Maintenance crews, fencers and installers need a small bolt cutter that one person carries all day and works with two hands. It cuts chain, mesh, bolts and steel rod up to 3/16 in (4.76 mm). Larger cutters do this easily but stay in the van; pliers that fit a bag need more force than most people have.

The tool lives outdoors and in workshops, in rain, dirt and oil. It is dropped, stored loose, and oiled now and then. Hard work is placed deep in the blades. As the edges wear, the user must be able to bring them together again with ordinary spanners. The tool should also hang from a hook.

We expect to sell 50,000 a year. Processes and suppliers are open.

| Need | Target or limit |
|---|---|
| Hand force on each handle | 222 N (50 lbf) |
| Force gain, hand to work deep in the blades, through the cut of a 4.76 mm rod | 80 or more |
| Opening at the middle of the blades | 10 mm or more |
| Gap between the edges when shut | 0.2 mm or less |
| Wear that can be taken up, at the blade tips | 1.5 mm or more |
| Overall length, shut | 410 mm or less |
| Mass | 1.1 kg or less |
| Length for each hand | 80 mm or more |
| Room between the handles for the knuckles, shut | 50 mm or more |
| Hook to hang from | 4 mm thick |
| Factory cost | 9 euros or less |

The designer's answer:

**What the cut asks for**

A hand force of 222 N times a gain of 80 is 17.8 kN at the work. I take this as the design load, 15 mm ahead of the jaw pivots, the deepest place clear of the pivot straps. The gain matters most late in the cut, when the wedges are deep in the rod.

**Why one lever is not enough**

A plain pair of levers at the full 410 mm has about 315 mm from pivot to mid-grip, after 39 mm of blade, half a grip and 11 mm of hanging tab. Against 15 mm at the work that is a gain of 21. So I use two stages: handles that drive a toggle, and jaws that multiply its force by 62.5/15, about 4.2.

Each jaw rocks on its own bolt, 18 mm from the closing line. Its tail bolt is 62.5 mm further back. The handles turn on a centre bolt that stands 4 mm behind the tail bolts when nearly shut. Closing brings it forward and spreads the tails.

The opening sets the size of the toggle. For 10 mm at mid-blade each tail must travel about 11.6 mm, and the eyes round the tail bolts need about 7.6 mm of radius each. The tails therefore stand at least 19.2 mm from the centre line when shut; I use 21 mm.

**Edges that meet**

Blades that pass each other lie side by side, so the cut twists the jaws. I let two 60 degree wedges meet in one plane, each with a 0.3 mm land. Both jaws are then one shape, turned over: one forging die, which serves the cost aim.

**Keeping two jaws in step**

Five pivots leave two freedoms: the handles can close, but one jaw can also run ahead of the other. Gear teeth on the heels would cure this and need accurate cutting. A bought 6.5 x 6.5 mm roller between the jaws, in two 6.6 mm seats, acts as a single tooth. The heels stand back only 0.6 mm beside the seats, so that these keep hold of the roller when the jaws open.

**Carrying 22 kN across the jaws**

The tail pushes with 17.8 x 15/62.5 = 4.3 kN, so each strap bolt carries 17.8 + 4.3 = 22.1 kN. Two 5 mm straps share it. At the rear strap's 9 mm holes that is 11,050/(15 x 5) = 147 MPa on average.

The bolt's 8.96 mm shank runs through both shear planes: 22,100/(2 x 63) = 175 MPa. Bending adds an estimated 660 MPa, so the bolt is hardened to class 10.9. The shank enters the front strap by 1.2 mm; an M8 x 0.75 thread holds beyond it.

The jaws must swing freely without side shake, with 0.02 mm a side. Bolts drawn up that lightly would work loose. A plate with two 18-point holes therefore lies over their heads. One point is 20 degrees, or 0.04 mm of thread travel.

The jaws are 7 mm thick, in 42CrMo4. I estimate 770 MPa at the roller seat under the design load, and about 1,190 MPa if the same force acts at mid-blade. The body is tempered to 42 HRC; only the edge is made harder, to about 56 HRC.

**Handles within the mass limit**

Each handle is a forged head with a tube pressed onto its stub. The tube is 16 mm with a 1.5 mm wall. A solid bar as strong in bending would be 13.2 mm thick and weigh twice as much per millimetre, so the mass limit favours the tube. At the end of the stub's full section the tube sees 222 x 126/249 = 112 MPa, so S355 is enough.

The heads, arm and straps are C45. At 147 MPa the straps do not need 42CrMo4, and the cost aim keeps that to the jaws; the forks of the heads and arm have still to be worked out. The upper head is slotted over both its jaw's tail and the lower head's ear. The centre bolt carries 4.5 kN on a 6.2 mm shank in double shear, 74 MPa. Bending adds an estimated 340 MPa, so the pivot bolts' class must be set for the worst load near shut. Stop lugs on the heads meet with the centre bolt still about 3.5 mm behind the tails, so the toggle cannot pass its dead centre.

**Taking up wear**

Closing the tips by 1.5 mm means spreading the tails by 2.4 mm. An eccentric tail bolt with 1.2 mm of throw could do it, but 4.3 kN would try to turn it back with 5 N·m. Instead the lower tail bolt sits in an arm riveted to the lower head. An M6 feed screw, 24 mm from the rivet, pushes the arm out; an M5 screw locks it. One turn closes the tips by about 1 mm, so a sixth of a turn is fine enough for the 0.2 mm gap.

The feed screw carries 4.27 x 39/24 = 6.9 kN, or 345 MPa over its 20.1 mm² thread. With an estimated 400 MPa of bending at the end of its range, class 8.8 would yield, so I use 12.9. Its rounded end keeps the load near its axis as the arm swings. Both screws have hexagon heads for ordinary spanners.

**Grips**

Oil rules out natural rubber, so the grips are NBR, 89 mm long, with a 15 mm bore stretched over the tube. A pierced tab gives the hanging point. It stands on the grip's closed end, in line with the tube. Facing inward, it would leave only 69 mm of the 80 mm asked for the hand, and 37 mm of the 50 mm asked for the knuckles. At the end it leaves 89 mm and 51 mm, and adds about 11 mm to the tool's length.

**Making 50,000 a year**

- Jaws, heads and arm are drop forged with 7 degrees of draft, then milled where they fit or cut. Induction hardening and grinding finish the jaw's edge.
- Straps share one blanking die. They are drilled, then reamed or tapped, and hardened to 38 HRC. The lock plate is stamped.
- Strap and pivot bolts are cold headed and thread rolled. Only the strap bolts are ground, because no adjustment takes up their play.
- Tubes are bent, pressed oval, fitted and dimpled into pockets in the stubs.
- Roller, feed, lock and plate screws, and washers are bought.
- Handles are painted; jaws, straps and bolts are blackened.

**Order of assembly**

1. Press and dimple the tubes onto the heads. Rivet the arm on, paint, and fit the feed and lock screws.
2. Lay the jaws and greased roller on the front strap, add the rear strap, snug the bolts and screw on the lock plate.
3. Bring the lower handle over its jaw's tail, then the upper handle over the other tail and the ear. Fit the three pivot bolts on toothed washers.
4. Set the gap, lock it, push on the grips and oil the pivots.

**Check against the brief**

| Target | Verdict |
|---|---|
| Hand force 222 N | To be tested in a 4.76 mm rod |
| Gain 80 or more through the cut | **Missed**: 216/10.6 x 62.6/15.7 = 81 with 1.2 mm left to close, but only about 60 half-way, and 216/17.8 x 62.3/17.5 = 43 at first touch; friction lowers all three. To reach 80 from first touch takes 216 x 80/43 = 402 mm of lever, 186 mm more, which breaks the length limit. Question to the buyer: a longer, heavier tool, or a lower gain early in the cut? |
| Opening 10 mm | Met, 11.7 mm |
| Shut gap 0.2 mm | To be tested; estimated 0.09 mm with the pivots' play taken up |
| Take-up 1.5 mm | Met, 2.1 mm |
| Length 410 mm | Met, about 373 mm; 376 mm across the tilted pose |
| Mass 1.1 kg | Open: 0.92 kg as modelled, by calculation; whether the stronger jaws, strap bolts and feed screw fit in the 0.18 kg left must be worked out with their sizes |
| Hand length 80 mm | Met, 89 mm; the tab stands beyond it |
| Knuckle room 50 mm | Open, 51 mm as drawn: at the narrowest, 74 mm between the grips' axes less 23 mm of grip. Stretching the grips over the tubes takes about 0.7 mm of this; the tolerance of the handles' angles must be worked out, and their splay widened to suit |
| 4 mm hook | Met, 4.5 mm hole |
| Rain, dirt, oil, drops | Open: NBR resists oil, but cracks in outdoor ozone when stretched, so its mix needs an antiozonant; rust on the blackened parts, grit in the pivots and drops on the hard edges are to be tested |
| Cost 9 euros | Not costed, which needs suppliers' prices; served by one jaw shape, one strap outline, C45 for the heads, arm and straps, and bought small parts |

Weak spots remain. The gain keeps rising towards shut, past 200, so hard work that has not parted by then can load the tool beyond 17.8 kN. Hard work near the tips overstresses the blades. Either can snap a jaw or strap bolt and throw hard steel at the user, so these must be made stronger, and with them the feed screw, whose 345 + 400 MPa would grow 200/80 times to about 1,860 MPa and bend it. Their sizes have to be worked out for the worst load that 222 N can raise, then tested, and will add mass. The stronger parts are not in the model that follows, and they hold up its release. If the shank's 1.2 mm in the front strap bore alone, the pressure would be 11,050/(8.96 x 1.2), over 1,000 MPa; the thread beyond has to share the side load. Its share must be calculated before release, and the shank run deeper into the strap if that is too small.

design.py (build123d, millimetres) builds the pieces and their assembly, and ends with product, the parts list, where each made piece names the folder of its shop programs. Its other words: bodies: what moves as one, the first standing still; joins: how the copies of a body hold; joints: a tree, each at 0 in the pose drawn; after: joints that move first; holds_by: the pair that keeps a setting, or hand, or load; stops: copies that meet at the end of a range; loops: pins that close a linkage; couples: gears, screws, belts and cables; order: each copy with the way it comes from, and how far; show: about six seconds of the product at work; stands: false if it is held, hung or bolted down; set: formed after fitting; comes_out: pulls right out; along: threaded on before the wire is fixed; yearly: how many are made in a year; spec: the ratings, loads, sizes and flows of such a product.

FILE: design.py
"""14-inch centre-cut bolt cutter. Flat pieces lie in XY, X toward the grips, +Z the front face."""
from math import cos, degrees, radians, sin, tan

from build123d import *


# Linkage: X from the line of the strap bolts, Y from the closed edges
JAW_PIVOT = (0, 18)
JAW_TAIL = (62.5, 21)
TOGGLE = 4  # the centre bolt stands this far behind the tail bolts
HINGE = (JAW_TAIL[0] + TOGGLE, 0)
STRAP_BOLT_D, PIVOT_BOLT_D = 8, 6
STRAP_BORE, PIVOT_BORE = 9, 6.3  # reamed for the bolts' shanks
FINE = 0.75  # ISO metric fine pitch of the five bolts
PITCH = {6: 1, 5: 0.8, 4: 0.7}  # ISO metric coarse, for the screws
STRAP_PLAY, PIVOT_PLAY = 0.04, 0.1  # off the bolts' shanks; the strap bolts are ground, as no adjustment takes up their play
SIDE_PLAY, FORK_PLAY = 0.02, 0.1  # on each side of a jaw, between the snugged straps and in a fork
OPEN, SHUT = 117, -2.5  # handle to handle at the two stops
DRAFT, SHOULDER_DRAFT = 7, 4

# Jaw; outlines are (x, y, corner radius)
JAW_T = 7
EDGE_ANGLE = 60
EDGE_LAND = 0.3  # the flat on which the edges meet
EDGE_GAP = 0.04
TIP_X = -39
BEVEL_END = -9  # under the strap
JAW_OUTLINE = [(TIP_X, -0.6, 1.5), (6, -0.6, 3), (12, 4.9, 8), (57, 13.2, 8), (69.5, 14, 6.8), (70, 28.3, 6.8), (58.5, 28.3, 7),
               (52.5, 24.8, 10), (-9, 31, 32), (-26.5, 20.5, 55), (TIP_X, 5.8, 2)]
POCKET_FLOOR = [(14.5, 9.8, 1.5), (50.5, 16.4, 2.1), (50.5, 21, 2.1), (14.5, 24, 1.5)]
POCKET_DEPTH, POCKET_DRAFT = 0.8, 30
RUNOUT_Y, RUNOUT_Z = -1.5, -0.55  # apex of the cone in which a bevel runs out under the strap
HEEL_Y, HEEL_R = 0.6, 3  # the heels stand back so little that the seats keep hold of the roller when open
HEEL_RAMP = [(BEVEL_END - 2, -HEEL_Y), (BEVEL_END + 2, HEEL_Y)]
HEEL_RELIEF = [(3, HEEL_Y), (12, 3.2)]  # room for the jaws to rock
ROLLER_D = ROLLER_L = 6.5  # DIN 5402 cylindrical roller
SEAT_D = 6.6

# Straps
STRAP_W, STRAP_L, STRAP_T, STRAP_CROWN = 24, 55, 5, 3.3
STRAP_GAP = JAW_T + 2 * SIDE_PLAY

# Lock plate on the rear strap: its toothed holes keep the strap bolts' heads as they were set
PLATE_W, PLATE_T, PLATE_HOLE = 20, 1.5, 4.5
STAR_POINTS, STAR_FLATS, STAR_R = 18, 13.2, 0.5  # one point sets the side play by 0.04
PLATE_SCREW = dict(d=4, length=6, head_d=8, head=3.1)  # ISO 7045 M4

# Handle heads, a thick frame on a thin web: X and Y from the centre bolt
WEB_T, FRAME_T = 6.6, 13.5
UPPER_EDGE, LOWER_EDGE, WEB_EDGE, ROOT_R = 2.1, 1.7, 1.3, 1.2
TAIL_EYE = (-TOGGLE, JAW_TAIL[1])
TAIL_BOSS_R, HINGE_BOSS_R, BOSS_FACE_R = 8, 7.4, 5.6
UPPER_FRAME = [(-5, -3, 3), (6, -3, 3), (9, 5, 10), (14, 11, 8), (13, 20, 3), (39.5, 23.5, 3), (40.5, 16, 2.5), (27, 10.5, 3),
               (40, 7.8, 6), (53, 11.5, 3), (49, 32, 3), (17, 26, 70), (-7, 28, 3), (-10, 18, 3), (-6, 10, 9)]
UPPER_WEB = [(7, 8, 2), (26.5, 10.5, 11), (33.3, 1.4, 3.5), (40, 1.8, 3.5), (44.5, 13, 2), (42, 27, 2), (7, 23, 2)]
LOWER_FRAME = [(-16, -4, 2.5), (3, -13.4, 16), (36, -15.5, 3), (36, -29.5, 3), (49, -32.3, 3), (53, -11.3, 3), (3, -7.4, 14)]
LOWER_WEB = [(-8.3, 8, 7.5), (-8.3, -6.5, 9), (2, -12.6, 10), (30, -13, 2), (30, -29.3, 5), (42, -29.3, 2),
             (45, -11.5, 2), (39.8, -6, 9), (38.7, 1.6, 2.5), (33, 1.3, 8), (23, -2, 25), (9.5, -1, 4), (7, 8, 6.5)]
ARM_RECESS = [(25, -38, 2), (42.8, -38, 2), (42.8, -16.1, 7.5), (25, -15.4, 2)]
SLOT_W = JAW_T + 2 * FORK_PLAY
FRONT_FACE = 10.4  # the front eyes stand out to take the bolts' threads
REAR_BOSS, REAR_FACE = 8, 7.1  # the rear eyes are faced for the bolts' heads
SLOT_FLOOR = [(1, 46), (13, -18)]
EAR_R, LUG_R = 6.5, 4.5  # faced pads that run in the forks
EAR_CLEAR, LUG_CLEAR = 8, 7  # the facing cuts the frame back to these radii
STOP_ANGLE, STOP_FROM, STOP_TO = 1, 28, 44  # the stop faces are radial to the centre bolt

# Adjuster: the arm's X and Y are from its rivet
RIVET_AT = (35, -24.3)
RIVET_HEAD_D, RIVET_HEAD_H, RIVET_EDGE = 6.5, 1.3, 0.9
RIVET_D, RIVET_PLAY = 5.5, 0.12
ARM_T, ARM_EDGE = 14, 1.2
ARM_EYE = (-TOGGLE - RIVET_AT[0], -JAW_TAIL[1] - RIVET_AT[1])
ARM_OUTLINE = [(-41, 8.8, 3), (-41, -3, 3), (-34, -4, 5), (-28.5, -7.9, 6), (6.3, -7.8, 6.5), (6.3, 6.3, 6), (-32, 8.3, 5)]
SCREW_PAD, SCREW_PAD_T = [(-30, -5, 1), (-29, -9, 2), (-5, -9, 2), (-4, -5, 1)], 10  # under the arm
ARM_RAMP = [(-50, 10, 0), (-33, 10, 8), (-26, ARM_T / 2, 8), (20, ARM_T / 2, 0)]  # x, z: the arm's front rises to its eye
BRIDGE = [(-30, -16), (-30, 5), (-6.3, 0), (-0.3, -16)]  # what the slot leaves between the cheeks
ADJUST = (-4, 5)  # the arm swings in until the jaw's tail nears the head, and out to take up wear
FEED_D, LOCK_D, FEED_X, LOCK_X, SCREW_L = 6, 5, -24, -10.5, 25
FEED_SCREW = dict(d=FEED_D, flats=10, head=4, length=SCREW_L, dome=0.35)  # ISO 4017 M6; its rounded end bears near the axis at any setting
LOCK_SCREW = dict(d=LOCK_D, flats=8, head=3.5, length=SCREW_L)  # ISO 4017 M5
POINT = 0.6  # chamfer at the ends of bolts and screws
FEED_SEAT_Y, FEED_SEAT_D = 10.9, 8
LOCK_HOLE_D, LOCK_DEPTH = 6.6, 21
CROWN_R, RELIEF_Y, RELIEF_W, RELIEF_R = 7.4, -6.5, 20, 2  # the washer rocks on a crown, and stays square to its screw at any setting
WASHER_D, WASHER_BORE, WASHER_T = 15, 5.3, 1  # ISO 7093 M5
SPRING_WASHER = dict(d=10, bore=5.3, thickness=0.6)  # DIN 6797 J M5, pressed flat
PIVOT_WASHER = dict(d=11, bore=6.4, thickness=0.7)  # DIN 6797 J M6, pressed flat

# Bolts: the plain shank runs on into the tapped front piece, so that it fills both shear planes; the domed tip stands out.
# They are snugged with about 2 kN and locked by plate or toothed washer; the strap's short thread strips only at 30 kN.
PILOT, PILOT_BORE, LEAD_IN = 1.2, 2, 0.3  # how far the shank enters the front piece, the depth of its bore there, and the cone at its end
STRAP_SEAT, PIVOT_SEAT = STRAP_GAP / 2 + STRAP_T, REAR_FACE + PIVOT_WASHER["thickness"]  # the heads bear this far behind the middle plane
STRAP_BOLT = dict(d=STRAP_BOLT_D, flats=13, head=4, length=20, dome=1.2,
                  shank=STRAP_BORE - STRAP_PLAY, plain=STRAP_SEAT + STRAP_GAP / 2 + PILOT)
PIVOT_BOLT = dict(d=PIVOT_BOLT_D, flats=10, head=3, length=19, dome=0.6,
                  shank=PIVOT_BORE - PIVOT_PLAY, plain=PIVOT_SEAT + SLOT_W / 2 + PILOT)
HEAD_CHAMFER = 20

# Tube: along X from its mouth, which is pressed oval onto the head's stub
MOUTH, SPLAY = (46, 21), 11.6
TUBE_D = 16
TUBE_WALL = 1.5
OVAL_H, OVAL_T, OVAL_L = 19, 13, 42
TUBE_RUN, BEND_R, BEND, TUBE_END = 64, 200, 7, 119
STUB_L = 48
DIMPLES, DIMPLE_R, DIMPLE_DEPTH = (14, 30), 4.5, 1.5  # the rear wall is punched into two pockets of the stub

# Grip: along X from its mouth
GRIP_D, GRIP_L, GRIP_NOSE_D, GRIP_NOSE = 23, 89, 18.6, 10.5
GRIP_BORE, GRIP_DEPTH, GRIP_DOME = 15, 84, 5  # stretched over the tube
RIBS, RIB_PITCH, GROOVE = 14, 4.8, 0.7
TAB_X, TAB_W, TAB_T, TAB_HOLE, TAB_EDGE = 94.5, 11, 4, 4.5, 0.8  # on the closed end, clear of the hand and knuckles

TILT, LIFT = 3.7, 37.7

FLIP = Rot(180, 0, 0)
SIDES = (Location(), FLIP)
AT_MOUTH = Pos(MOUTH) * Rot(0, 0, SPLAY)
UP = (Align.CENTER, Align.CENTER, Align.MIN)
HANGING = (Align.CENTER, Align.CENTER, Align.MAX)


def outline(corners):
    with BuildSketch() as sketch:
        with BuildLine():
            FilletPolyline([c[:2] for c in corners], radius=[c[2] for c in corners], close=True)
        make_face()
    return sketch.face()


def pad(corners, thickness, edge=0):
    """The front half of a forged slab, drafted from the parting plane, its edge rounded."""
    with BuildPart() as slab:
        extrude(outline(corners), thickness / 2, dir=(0, 0, 1))
        draft(slab.faces().filter_by(Plane.XY, reverse=True), Plane.XY, DRAFT)
        if edge:
            fillet(slab.edges().group_by(Axis.Z)[-1], edge)
    return slab.part


def boss(radius):
    """A fork's eye, before it is slotted."""
    with BuildPart() as eye:
        with BuildSketch(Plane.XZ):
            add(outline([(0, -REAR_BOSS, 0), (BOSS_FACE_R, -REAR_BOSS, 1), (radius - 0.6, -4.8, 3), (radius, 0, 0),
                         (radius - 0.8, 6.5, 3), (BOSS_FACE_R, FRONT_FACE, 1.5), (0, FRONT_FACE, 0)]))
        revolve(axis=Axis.Z)
    return eye.part


def eye_holes():
    """Reamed through the rear cheek and into the front one, which is tapped beyond."""
    with BuildPart() as holes:
        Cylinder(PIVOT_BOLT_D / 2, FRONT_FACE, align=UP)
        with Locations((0, 0, SLOT_W / 2 + PILOT_BORE)):
            Cylinder(PIVOT_BORE / 2, 2 * FRONT_FACE, align=HANGING)
    return holes.part


def roots(head):
    """The inside corners where a frame rises from its web."""
    web = head.faces().filter_by(Plane.XY).filter_by_position(Axis.Z, WEB_T / 2 - 0.1, WEB_T / 2 + 0.1)
    walls = [edge for face in head.faces() if face.bounding_box().max.Z > WEB_T / 2 + 0.1 for edge in face.edges()]
    return [edge for edge in web.edges() if edge in walls]


def shoulder(side):
    """The face that the tube butts on; side is 1 for the upper head and -1 for the lower."""
    return Plane(Pos(MOUTH[0], side * MOUTH[1]) * Rot(0, 0, side * SPLAY) * Rot(0, 90 - SHOULDER_DRAFT, 0))


def oval(x, wall):
    with BuildSketch(Plane.YZ.offset(x)) as section:
        Ellipse(OVAL_H / 2 - wall, OVAL_T / 2 - wall)
    return section.sketch.face()


def dimples(side, radius):
    """Balls about the dimples' centres, which lie at the rear of either handle."""
    with BuildPart() as balls:
        with Locations(*[(x, 0, -side * (OVAL_T / 2 - TUBE_WALL - DIMPLE_DEPTH + DIMPLE_R)) for x in DIMPLES]):
            Sphere(radius, rotation=(0, 90, 0))
    return balls.part


def stub(side):
    """It fills the tube's oval without taper; its pockets take the tube's dimples."""
    with BuildPart() as spigot:
        loft([oval(-1, TUBE_WALL), oval(OVAL_L, TUBE_WALL), Vertex(STUB_L, 0, 0)], ruled=True)
        add(dimples(side, DIMPLE_R), mode=Mode.SUBTRACT)
    return spigot.part


def jaw_forging(stock=0):
    with BuildPart() as jaw:
        add(pad(JAW_OUTLINE, JAW_T + 2 * stock, stock))
        with BuildSketch(Plane.XY.offset(JAW_T / 2 - POCKET_DEPTH)):
            add(outline(POCKET_FLOOR))
        extrude(amount=POCKET_DEPTH + stock, taper=-POCKET_DRAFT, mode=Mode.SUBTRACT)
        mirror(about=Plane.XY)
    return jaw.part


def make_jaw():
    with BuildPart() as jaw:
        add(jaw_forging())
        with BuildSketch():
            with Locations(JAW_PIVOT):
                Circle(STRAP_BORE / 2)
            with Locations(JAW_TAIL):
                Circle(PIVOT_BORE / 2)
            Circle(SEAT_D / 2)
            add(outline([(*HEEL_RAMP[0], 0), (*HEEL_RAMP[1], HEEL_R), *[(*corner, 0) for corner in HEEL_RELIEF], (HEEL_RELIEF[1][0], -HEEL_Y, 0)]))
        extrude(amount=JAW_T, both=True, mode=Mode.SUBTRACT)
        rise = JAW_T / tan(radians(EDGE_ANGLE / 2))
        with BuildSketch(Plane.YZ.offset(BEVEL_END)):  # the land and its two bevels
            with Locations((EDGE_GAP / 2, 0)):
                Polygon((0, 0), (0, EDGE_LAND / 2), (rise, EDGE_LAND / 2 + JAW_T), (-rise, JAW_T), (-rise, 0), align=None)
            mirror(about=Plane.XZ)
        extrude(amount=TIP_X, mode=Mode.SUBTRACT)
        with Locations(*[Pos(BEVEL_END, RUNOUT_Y) * side * Pos(0, 0, RUNOUT_Z) for side in SIDES]):
            Cone(0, rise, JAW_T, align=UP, mode=Mode.SUBTRACT)
    return jaw.part


def strap_plate(hole):
    with BuildPart() as strap:
        with BuildSketch():
            with BuildLine():
                y = STRAP_L / 2 - STRAP_CROWN
                Line((-STRAP_W / 2, 0), (-STRAP_W / 2, y))
                ThreePointArc((-STRAP_W / 2, y), (0, STRAP_L / 2), (STRAP_W / 2, y))
                Line((STRAP_W / 2, y), (STRAP_W / 2, 0))
                mirror(about=Plane.XZ)
            make_face()
            with GridLocations(0, 2 * JAW_PIVOT[1], 1, 2):
                Circle(hole / 2, mode=Mode.SUBTRACT)
        extrude(amount=STRAP_T)
    return strap.part


def make_front_strap():
    with BuildPart() as strap:
        add(strap_plate(STRAP_BOLT_D))
        with GridLocations(0, 2 * JAW_PIVOT[1], 1, 2):
            Cylinder(STRAP_BORE / 2, PILOT_BORE, align=UP, mode=Mode.SUBTRACT)
    return strap.part


def make_rear_strap():
    with BuildPart() as strap:
        add(strap_plate(STRAP_BORE))
        Hole(PLATE_SCREW["d"] / 2)
    return strap.part


def star(y):
    """A toothed hole that takes a strap bolt's hexagon at every point."""
    step = 180 / STAR_POINTS
    radii = [STAR_FLATS / 2 / cos(radians(30 - step * (k % 2))) for k in range(2 * STAR_POINTS)]
    return [(r * cos(radians(k * step)), y + r * sin(radians(k * step)), STAR_R) for k, r in enumerate(radii)]


def make_lock_plate():
    with BuildPart() as plate:
        with BuildSketch():
            SlotCenterToCenter(2 * JAW_PIVOT[1], PLATE_W, rotation=90)
            add([outline(star(side * JAW_PIVOT[1])) for side in (1, -1)], mode=Mode.SUBTRACT)
            Circle(PLATE_HOLE / 2, mode=Mode.SUBTRACT)
        extrude(amount=PLATE_T)
    return plate.part


def upper_head_forging():
    with BuildPart() as head:
        add(pad(UPPER_FRAME, FRAME_T, UPPER_EDGE))
        add(pad(UPPER_WEB, WEB_T, WEB_EDGE))
        fillet(roots(head), ROOT_R)
        split(bisect_by=shoulder(1), keep=Keep.BOTTOM)
        mirror(about=Plane.XY)
        add(Pos(TAIL_EYE) * boss(TAIL_BOSS_R))
        add(boss(HINGE_BOSS_R))
        add(AT_MOUTH * stub(1))
    return head.part


def make_upper_head():
    with BuildPart() as head:
        add(upper_head_forging())
        with BuildSketch():  # one slot takes the jaw's tail and the lower head's ear
            Polygon(*SLOT_FLOOR, (-20, SLOT_FLOOR[1][1]), (-20, SLOT_FLOOR[0][1]), align=None)
        extrude(amount=SLOT_W / 2, both=True, mode=Mode.SUBTRACT)
        with Locations(Rot(0, 0, STOP_ANGLE - SHUT) * Pos(STOP_FROM, 0)):  # the stop
            Box(STOP_TO - STOP_FROM, 3, FRAME_T, align=(Align.MIN, Align.MAX, Align.CENTER), mode=Mode.SUBTRACT)
        split(bisect_by=Plane.XY.offset(-REAR_FACE))
        with Locations((0, 0), TAIL_EYE):
            add(eye_holes(), mode=Mode.SUBTRACT)
    return head.part


def lower_head_forging(stock=0):
    top = JAW_T / 2 + stock
    with BuildPart() as head:
        add(pad(LOWER_FRAME, FRAME_T, LOWER_EDGE))
        add(pad(LOWER_WEB, WEB_T, WEB_EDGE))
        fillet(roots(head), ROOT_R)
        add(Pos(0, 0, (WEB_T + FRAME_T) / 2) * pad(ARM_RECESS, FRAME_T, ROOT_R).mirror(Plane.XY), mode=Mode.SUBTRACT)
        split(bisect_by=shoulder(-1), keep=Keep.BOTTOM)
        for centre, radius in ((0, 0), EAR_R), (RIVET_AT, LUG_R):
            with Locations(centre):
                Cone(radius, radius - top * tan(radians(DRAFT)), top, align=UP)
        mirror(about=Plane.XY)
        add(FLIP * AT_MOUTH * stub(-1))
    return head.part


def make_lower_head():
    with BuildPart() as head:
        add(lower_head_forging())
        with Locations(Rot(0, 0, STOP_ANGLE) * Pos(STOP_FROM, 0)):  # the stop
            Box(STOP_TO - STOP_FROM, 3, FRAME_T, align=(Align.MIN, Align.MIN, Align.CENTER), mode=Mode.SUBTRACT)
        for centre, bore, clear in ((0, 0), PIVOT_BORE, EAR_CLEAR), (RIVET_AT, RIVET_D, LUG_CLEAR):
            with Locations(centre):
                Hole(bore / 2)
            with Locations(*[Pos(centre) * side * Pos(0, 0, JAW_T / 2) for side in SIDES]):
                Cylinder(clear, FRAME_T, align=UP, mode=Mode.SUBTRACT)
        with Locations(Pos(RIVET_AT) * Pos(FEED_X, FEED_SEAT_Y) * Rot(90, 0, 0)):
            Cylinder(FEED_SEAT_D / 2, 5, align=UP, mode=Mode.SUBTRACT)
        with Locations(Pos(RIVET_AT) * Pos(LOCK_X, LOCK_DEPTH) * Rot(90, 0, 0)):
            Cylinder(LOCK_D / 2, LOCK_DEPTH, align=UP, mode=Mode.SUBTRACT)
    return head.part


def arm_forging():
    with BuildPart() as arm:
        add(pad(ARM_OUTLINE, 2 * FRONT_FACE))
        with BuildSketch(Plane.XZ):
            add(outline([*ARM_RAMP, (ARM_RAMP[-1][0], ARM_T, 0), (ARM_RAMP[0][0], ARM_T, 0)]))
        extrude(amount=ARM_T, both=True, mode=Mode.SUBTRACT)
        front = [edge for face in arm.faces() if face.normal_at().Z > 0.5 for edge in face.edges()]
        fillet([edge for edge in front if front.count(edge) == 1], ARM_EDGE)
        add(pad(ARM_OUTLINE, ARM_T, ARM_EDGE).mirror(Plane.XY))
        screw_pad = pad(SCREW_PAD, SCREW_PAD_T, ARM_EDGE)
        add([screw_pad, screw_pad.mirror(Plane.XY)])
        add(Pos(ARM_EYE) * boss(TAIL_BOSS_R))
    return arm.part


def make_arm():
    with BuildPart() as arm:
        add(arm_forging())
        with BuildSketch():  # the slot
            Rectangle(120, 60)
            Polygon(*BRIDGE[::-1], align=None, mode=Mode.SUBTRACT)
        extrude(amount=SLOT_W / 2, both=True, mode=Mode.SUBTRACT)
        with BuildSketch(Pos(LOCK_X, 0)):  # the washer's crown
            with Locations((0, RELIEF_Y)):
                RectangleRounded(RELIEF_W, 4 * RELIEF_R, RELIEF_R, align=(Align.CENTER, Align.MAX))
            Circle(CROWN_R, mode=Mode.SUBTRACT)
        extrude(amount=ARM_T, both=True, mode=Mode.SUBTRACT)
        Hole(RIVET_D / 2)
        split(bisect_by=Plane.XY.offset(-REAR_FACE))
        with Locations(ARM_EYE):
            add(eye_holes(), mode=Mode.SUBTRACT)
        for x, d in (FEED_X, FEED_D), (LOCK_X, LOCK_HOLE_D):
            with Locations(Pos(x, 0) * Rot(90, 0, 0)):
                Hole(d / 2)
    return arm.part


def tube_path():
    with BuildLine() as path:
        run = Line((0, 0), (TUBE_RUN, 0))
        bend = JernArc(run @ 1, run % 1, BEND_R, -BEND)
        PolarLine(bend @ 1, TUBE_END, -BEND)
    return path.line


def tube_blank():
    with BuildPart() as tube:
        with BuildSketch(Plane.YZ):
            Circle(TUBE_D / 2)
            Circle(TUBE_D / 2 - TUBE_WALL, mode=Mode.SUBTRACT)
        sweep(path=tube_path())
    return tube.part


def make_tube(side):
    with BuildPart() as tube:
        add(tube_blank())
        split(bisect_by=Plane.YZ.offset(TUBE_RUN))
        for wall, mode in (0, Mode.ADD), (TUBE_WALL, Mode.SUBTRACT):
            with BuildSketch(Plane.YZ.offset(TUBE_RUN)) as round_end:
                Circle(TUBE_D / 2 - wall)
            loft([oval(0, wall), oval(OVAL_L, wall), round_end.sketch.face()], ruled=True, mode=mode)
        add(dimples(side, DIMPLE_R) & extrude(oval(0, TUBE_WALL), OVAL_L, mode=Mode.PRIVATE))
        add(dimples(side, DIMPLE_R - TUBE_WALL), mode=Mode.SUBTRACT)
    return tube.part

def make_grip():
    r, last = GRIP_D / 2, GRIP_NOSE + RIBS * RIB_PITCH
    with BuildPart() as grip:
        with BuildSketch():
            with BuildLine():
                Polyline((0, GRIP_NOSE_D / 2), (0, GRIP_BORE / 2), (GRIP_DEPTH, GRIP_BORE / 2), (GRIP_DEPTH, 0), (GRIP_L, 0))
                ThreePointArc((0, GRIP_NOSE_D / 2), (GRIP_NOSE - 4, r - 0.4), (GRIP_NOSE, r - GROOVE))
                for x in (GRIP_NOSE + k * RIB_PITCH for k in range(RIBS)):
                    SagittaArc((x, r - GROOVE), (x + RIB_PITCH, r - GROOVE), GROOVE)
                cap = SagittaArc((last, r - GROOVE), (GRIP_L - GRIP_DOME, r - 1.5), 1)
                TangentArc((GRIP_L, 0), cap @ 1, tangent=(0, 1))
            make_face()
        revolve(axis=Axis.X)
        with BuildSketch():
            with Locations((TAB_X, 0)):
                Circle(TAB_W / 2)
                Rectangle(TAB_X - GRIP_DEPTH - 1, TAB_W, align=(Align.MAX, Align.CENTER))
                Circle(TAB_HOLE / 2, mode=Mode.SUBTRACT)
        tab = extrude(amount=TAB_T / 2, both=True, mode=Mode.PRIVATE)
        add(tab.fillet(TAB_EDGE, tab.edges().filter_by(Plane.XY)))
    return grip.part


def hexagon_head(flats, height):
    with BuildPart() as head:
        with BuildSketch():
            RegularPolygon(flats / 2, 6, major_radius=False)
        extrude(amount=height)
        with BuildSketch(Plane.XZ):
            Polygon((0, 0), (flats, 0), (flats, height - flats / 2 * tan(radians(HEAD_CHAMFER))), (flats / 2, height), (0, height), align=None)
        revolve(axis=Axis.Z, mode=Mode.INTERSECT)
    return head.part

def make_bolt(d, flats, head, length, dome=0, shank=0, plain=0):
    """A hexagon bolt or screw; dome rounds its end, and plain is the length of its shank."""
    top = [(shank / 2, 0), (shank / 2, -plain), (d / 2, -plain - LEAD_IN)] if plain else [(d / 2, 0)]
    with BuildPart() as bolt:
        add(hexagon_head(flats, head))
        with BuildSketch(Plane.XZ):
            with BuildLine():
                side = Polyline((0, -length), (0, 0), *top, (d / 2, dome + POINT - length), (d / 2 - POINT, dome - length))
                if dome:
                    TangentArc(side @ 0, side @ 1, tangent=(1, 0))
                else:
                    Line(side @ 0, side @ 1)
            make_face()
        revolve(axis=Axis.Z)
    return bolt.part


def make_plate_screw(d, length, head_d, head):
    with BuildPart() as screw:
        Cylinder(head_d / 2, head, align=UP)
        fillet(screw.edges().sort_by(Axis.Z)[-1], head / 2)
        with BuildSketch(Plane.XY.offset(head)):  # the cross recess
            Rectangle(d, d / 4)
            Rectangle(d / 4, d)
        extrude(amount=-d / 2, mode=Mode.SUBTRACT)
        Cylinder(d / 2, length, align=HANGING)
        chamfer(screw.edges().sort_by(Axis.Z)[0], POINT)
    return screw.part


def make_rivet():
    with BuildPart() as rivet:
        with Locations((0, 0, ARM_T / 2)):
            Cylinder(RIVET_HEAD_D / 2, RIVET_HEAD_H, align=UP)
        fillet(rivet.edges().sort_by(Axis.Z)[-1], RIVET_EDGE)
        mirror(about=Plane.XY)
        Cylinder((RIVET_D - RIVET_PLAY) / 2, ARM_T)
    return rivet.part


def make_roller():
    with BuildPart() as roller:
        Cylinder(ROLLER_D / 2, ROLLER_L)
        chamfer(roller.edges().filter_by(GeomType.CIRCLE), 0.3)
    return roller.part


def make_washer():
    with BuildPart() as washer:
        Cylinder(WASHER_D / 2, WASHER_T, align=UP)
        Hole(WASHER_BORE / 2)
    return washer.part


def make_toothed_washer(d, bore, thickness):
    with BuildPart() as washer:
        with BuildSketch():
            Circle(d / 2)
            Circle(bore / 2, mode=Mode.SUBTRACT)
            with PolarLocations(bore / 2, 8):
                Rectangle((d - bore) / 2, 1, mode=Mode.SUBTRACT)
        extrude(amount=thickness)
    return washer.part


TOOL = Pos(0, 0, LIFT) * Rot(0, -TILT, 0) * Rot(90, 0, 0)
PLATE = TOOL * FLIP * Pos(0, 0, STRAP_SEAT)
HEADS = TOOL * Pos(HINGE)
ARM = HEADS * Pos(RIVET_AT)
PIVOTS = [HEADS * Pos(TAIL_EYE), HEADS, ARM * Pos(ARM_EYE)]
FEED = ARM * Pos(FEED_X, FEED_SEAT_Y - SCREW_L) * Rot(90, 0, 0)
LOCK = ARM * Pos(LOCK_X, -CROWN_R) * Rot(90, 0, 0)
AT_GRIP = AT_MOUTH * Pos(tube_path() @ 1) * Rot(0, 0, -BEND) * Pos(-GRIP_DEPTH, 0)

if __name__ == "__main__":
    jaw, grip, pivot_washer = make_jaw(), make_grip(), make_toothed_washer(**PIVOT_WASHER)
    strap_bolt, pivot_bolt = make_bolt(**STRAP_BOLT), make_bolt(**PIVOT_BOLT)
    assembly = Compound(children=[
        *[TOOL * side * jaw for side in SIDES],  # Jaw
        TOOL * Pos(0, 0, STRAP_GAP / 2) * make_front_strap(),  # Front strap-1
        TOOL * FLIP * Pos(0, 0, STRAP_GAP / 2) * make_rear_strap(),  # Rear strap-1
        TOOL * make_roller(),  # Roller-1
        *[PLATE * Pos(0, side * JAW_PIVOT[1]) * strap_bolt for side in (-1, 1)],  # Strap bolt
        PLATE * make_lock_plate(),  # Lock plate-1
        PLATE * Pos(0, 0, PLATE_T) * make_plate_screw(**PLATE_SCREW),  # Plate screw-1
        HEADS * make_upper_head(),  # Upper head-1
        HEADS * make_lower_head(),  # Lower head-1
        ARM * make_arm(),  # Adjusting arm-1
        ARM * make_rivet(),  # Arm rivet-1
        *[place * FLIP * Pos(0, 0, REAR_FACE) * pivot_washer for place in PIVOTS],  # Pivot washer
        *[place * FLIP * Pos(0, 0, PIVOT_SEAT) * pivot_bolt for place in PIVOTS],  # Pivot bolt
        FEED * make_bolt(**FEED_SCREW),  # Feed screw-1
        LOCK * make_washer(),  # Washer-1
        LOCK * Pos(0, 0, WASHER_T) * make_toothed_washer(**SPRING_WASHER),  # Spring washer-1
        LOCK * Pos(0, 0, WASHER_T + SPRING_WASHER["thickness"]) * make_bolt(**LOCK_SCREW),  # Lock screw-1
        HEADS * AT_MOUTH * make_tube(1),  # Tube-1
        HEADS * FLIP * AT_MOUTH * make_tube(-1),  # Lower tube-1
        *[HEADS * side * AT_GRIP * grip for side in SIDES],  # Grip
    ])


def at(place, point=(0, 0)):
    return list((place * Pos(point)).position)


def way(place, *vector):
    return list((place * Pos(*vector)).position - place.position)


def thread(d, pitch, start, end, male=False):
    return {"male": male, "d": d, "pitch": pitch, "from": start, "to": end}


def cheek_thread(eye):
    return thread(PIVOT_BOLT_D, FINE, (*eye, SLOT_W / 2 + PILOT_BORE), (*eye, FRONT_FACE))


def bolt_thread(d, length, plain, **rest):
    return thread(d, FINE, (0, 0, -plain - LEAD_IN - FINE), (0, 0, -length), male=True)


FRONT, REAR = [0, -1, 0], [0, 1, 0]
TUBE_WAYS = [way(HEADS * side * AT_MOUTH, 1, 0, 0) for side in SIDES]
GRIP_WAYS = [way(HEADS * side * AT_GRIP, 1, 0, 0) for side in SIDES]
ARM_RATIO = degrees(PITCH[FEED_D] / 360 / -FEED_X)
DOWN = way(TOOL, 0, -1, 0)
RED, BLACK = "#e8161b paint", "blackened steel"
product = {
    "name": "14-inch bolt cutter",
    "yearly": 50000,
    "pieces": {
        "Jaw": {"folder": "jaw", "material": "alloy steel 42CrMo4", "finish": BLACK},
        "Front strap": {"folder": "front_strap", "material": "steel C45", "finish": BLACK,
                        "threads": [thread(STRAP_BOLT_D, FINE, (0, side * JAW_PIVOT[1], PILOT_BORE), (0, side * JAW_PIVOT[1], STRAP_T)) for side in (1, -1)]},
        "Rear strap": {"folder": "rear_strap", "material": "steel C45", "finish": BLACK},
        "Lock plate": {"folder": "lock_plate", "material": "steel C45", "finish": BLACK},
        "Upper head": {"folder": "upper_head", "material": "steel C45", "finish": RED, "threads": [cheek_thread((0, 0)), cheek_thread(TAIL_EYE)]},
        "Lower head": {"folder": "lower_head", "material": "steel C45", "finish": RED},
        "Adjusting arm": {"folder": "arm", "material": "steel C45", "finish": RED, "threads": [cheek_thread(ARM_EYE)]},
        "Arm rivet": {"folder": "rivet", "material": "bolt steel 23MnB4", "finish": RED, "set": True},
        "Strap bolt": {"folder": "strap_bolt", "material": "bolt steel 23MnB4", "finish": BLACK, "threads": [bolt_thread(**STRAP_BOLT)]},
        "Pivot bolt": {"folder": "pivot_bolt", "material": "bolt steel 23MnB4", "finish": BLACK, "threads": [bolt_thread(**PIVOT_BOLT)]},
        "Tube": {"folder": "tube", "material": "structural steel S355", "finish": RED, "set": True},
        "Lower tube": {"folder": "lower_tube", "material": "structural steel S355", "finish": RED, "set": True},
        "Grip": {"folder": "grip", "material": "rubber NBR", "finish": "black rubber"},
        "Roller": {"bought": "cylindrical roller 6.5 x 6.5, DIN 5402", "material": "bearing steel 100Cr6", "finish": "steel", "grams": 1.7},
        "Washer": {"bought": "large or penny washer ISO7093 M5, 15 x 1", "material": "steel, 300 HV", "finish": BLACK, "grams": 1.2},
        "Spring washer": {"bought": "toothed lock washer M5, DIN 6797 J, 5.3 x 10 x 0.6", "material": "spring steel", "finish": BLACK, "grams": 0.2},
        "Pivot washer": {"bought": "toothed lock washer M6, DIN 6797 J, 6.4 x 11 x 0.7", "material": "spring steel", "finish": BLACK, "grams": 0.3},
        "Plate screw": {"bought": "ISO7045 M4x6", "finish": BLACK},
        "Feed screw": {"bought": f"hexagon screw M6 x {SCREW_L}, ISO 4017 with rounded end RN", "material": "alloy steel, class 12.9", "finish": BLACK, "grams": 7,
                       "threads": [thread(FEED_D, PITCH[FEED_D], (0, 0, 0), (0, 0, -SCREW_L), male=True)]},
        "Lock screw": {"bought": f"ISO4017 M5x{SCREW_L}", "material": "alloy steel, class 12.9", "finish": BLACK},
    },
    "bodies": {
        "straps": ["Front strap-1", "Rear strap-1"],
        "upper jaw": ["Jaw-1", "Roller-1"],  # the roller floats in both jaws' seats
        "lower jaw": ["Jaw-2"],
        "upper handle": ["Upper head-1", "Tube-1", "Grip-1", "Pivot bolt-1", "Pivot bolt-2", "Pivot washer-1", "Pivot washer-2"],
        "lower handle": ["Lower head-1", "Lower tube-1", "Grip-2"],
        "arm": ["Adjusting arm-1", "Arm rivet-1", "Pivot bolt-3", "Pivot washer-3"],
        "feed screw": ["Feed screw-1"],
        "lock screw": ["Lock screw-1", "Spring washer-1", "Washer-1"],  # the washers are loose on the slackened screw
    },
    "joins": [["Tube-1", "Upper head-1", "crimp"], ["Lower tube-1", "Lower head-1", "crimp"], ["Grip-1", "Tube-1", "press"], ["Grip-2", "Lower tube-1", "press"],
              ["Arm rivet-1", "Adjusting arm-1", "stake"]],
    "joints": [
        {"name": "upper jaw", "type": "hinge", "on": "straps", "moves": "upper jaw", "at": at(TOOL, JAW_PIVOT), "axis": FRONT},
        {"name": "lower jaw", "type": "hinge", "on": "straps", "moves": "lower jaw", "at": at(TOOL * FLIP, JAW_PIVOT), "axis": FRONT},
        {"name": "upper tail", "type": "hinge", "on": "upper jaw", "moves": "upper handle", "at": at(PIVOTS[0]), "axis": FRONT},
        {"name": "handles", "type": "hinge", "on": "upper handle", "moves": "lower handle", "at": at(HEADS), "axis": REAR, "range": [SHUT, OPEN], "holds_by": "hand"},
        {"name": "arm", "type": "hinge", "on": "lower handle", "moves": "arm", "at": at(ARM), "axis": FRONT},
        {"name": "lock", "type": "screw", "on": "lower handle", "moves": "lock screw", "at": at(LOCK), "axis": DOWN, "pitch": PITCH[LOCK_D],
         "range": [0, 3600], "comes_out": True},  # it seats up to a turn further in when the arm is swung in
        # backed off past its range, the feed screw leaves the head and comes out
        {"name": "feed", "type": "screw", "on": "arm", "moves": "feed screw", "at": at(FEED), "axis": way(TOOL, 0, 1, 0), "pitch": PITCH[FEED_D],
         "range": [swing / ARM_RATIO for swing in ADJUST], "after": {"handles": 60, "lock": 720}},
    ],
    "loops": [{"between": ["arm", "lower jaw"], "at": at(PIVOTS[2]), "axis": FRONT},
              {"between": ["lower jaw", "upper jaw"], "type": "slot", "at": at(TOOL), "axis": FRONT, "along": DOWN}],
    "stops": [{"joint": "handles", "at": SHUT, "between": ["Upper head-1", "Lower head-1"]},
              {"joint": "handles", "at": OPEN, "between": ["Upper head-1", "Adjusting arm-1"]}],
    # the feed screw's tip pushes on the lower head, and the lock screw holds it there; the ratio is taken as constant
    "couples": [{"follows": "arm", "drive": "feed", "ratio": ARM_RATIO, "between": ["Adjusting arm-1", "Feed screw-1"]}],
    "order": [
        {"put": ["Front strap-1"]},
        {"put": ["Jaw-1"], "from": REAR, "travel": 20},
        {"put": ["Jaw-2"], "from": REAR, "travel": 20},
        {"put": ["Roller-1"], "from": REAR, "travel": 20},
        {"put": ["Rear strap-1"], "from": REAR, "travel": 20},
        {"put": ["Strap bolt-1", "Strap bolt-2"], "from": REAR, "travel": 30},
        {"put": ["Lock plate-1"], "from": REAR, "travel": 20},
        {"put": ["Plate screw-1"], "from": REAR, "travel": 20},
        {"group": "lower", "steps": [
            {"put": ["Lower head-1"]},
            {"put": ["Lower tube-1"], "from": TUBE_WAYS[1], "travel": 50},
            {"put": ["Adjusting arm-1"], "from": DOWN, "travel": 30},
            {"put": ["Arm rivet-1"], "from": FRONT, "travel": 25},
            {"put": ["Feed screw-1"], "from": DOWN, "travel": 30},
            {"put": ["Washer-1"], "from": DOWN, "travel": 20},
            {"put": ["Spring washer-1"], "from": DOWN, "travel": 20},
            {"put": ["Lock screw-1"], "from": DOWN, "travel": 30}]},
        {"group": "upper", "steps": [
            {"put": ["Upper head-1"]},
            {"put": ["Tube-1"], "from": TUBE_WAYS[0], "travel": 50}]},
        {"put": ["@lower"], "from": way(TOOL, 1, 0, 0), "travel": 40},
        {"put": ["@upper"], "from": way(TOOL, 0, 1, 0), "travel": 50},
        {"put": ["Pivot washer-1", "Pivot washer-2", "Pivot washer-3"], "from": REAR, "travel": 20},
        {"put": ["Pivot bolt-1", "Pivot bolt-2", "Pivot bolt-3"], "from": REAR, "travel": 25},
        {"put": ["Grip-1"], "from": GRIP_WAYS[0], "travel": 95},
        {"put": ["Grip-2"], "from": GRIP_WAYS[1], "travel": 95},
    ],
    "show": [{"move": {"handles": 100}, "seconds": 1.5}, {"move": {"handles": SHUT}, "seconds": 1.5},
             {"move": {"handles": 65}, "seconds": 1.2}, {"move": {"handles": SHUT}, "seconds": 1.5}, {"move": {"handles": 0}, "seconds": 0.3}],
    "spec": {"size": [376, None, None],
             "loads": [{"joint": "handles", "newtons": 222},
                       *[{"on": f"Jaw-{k + 1}", "newtons": 17800, "at": at(TOOL * side, (-STRAP_W / 2 - 3, 1)), "way": way(TOOL * side, 0, 1, 0)}
                         for k, side in enumerate(SIDES)]],
             "work": [{"drive": "handles", "by": "arm", "out": "upper jaw", "travel": 12}]},
    "stands": False,
}
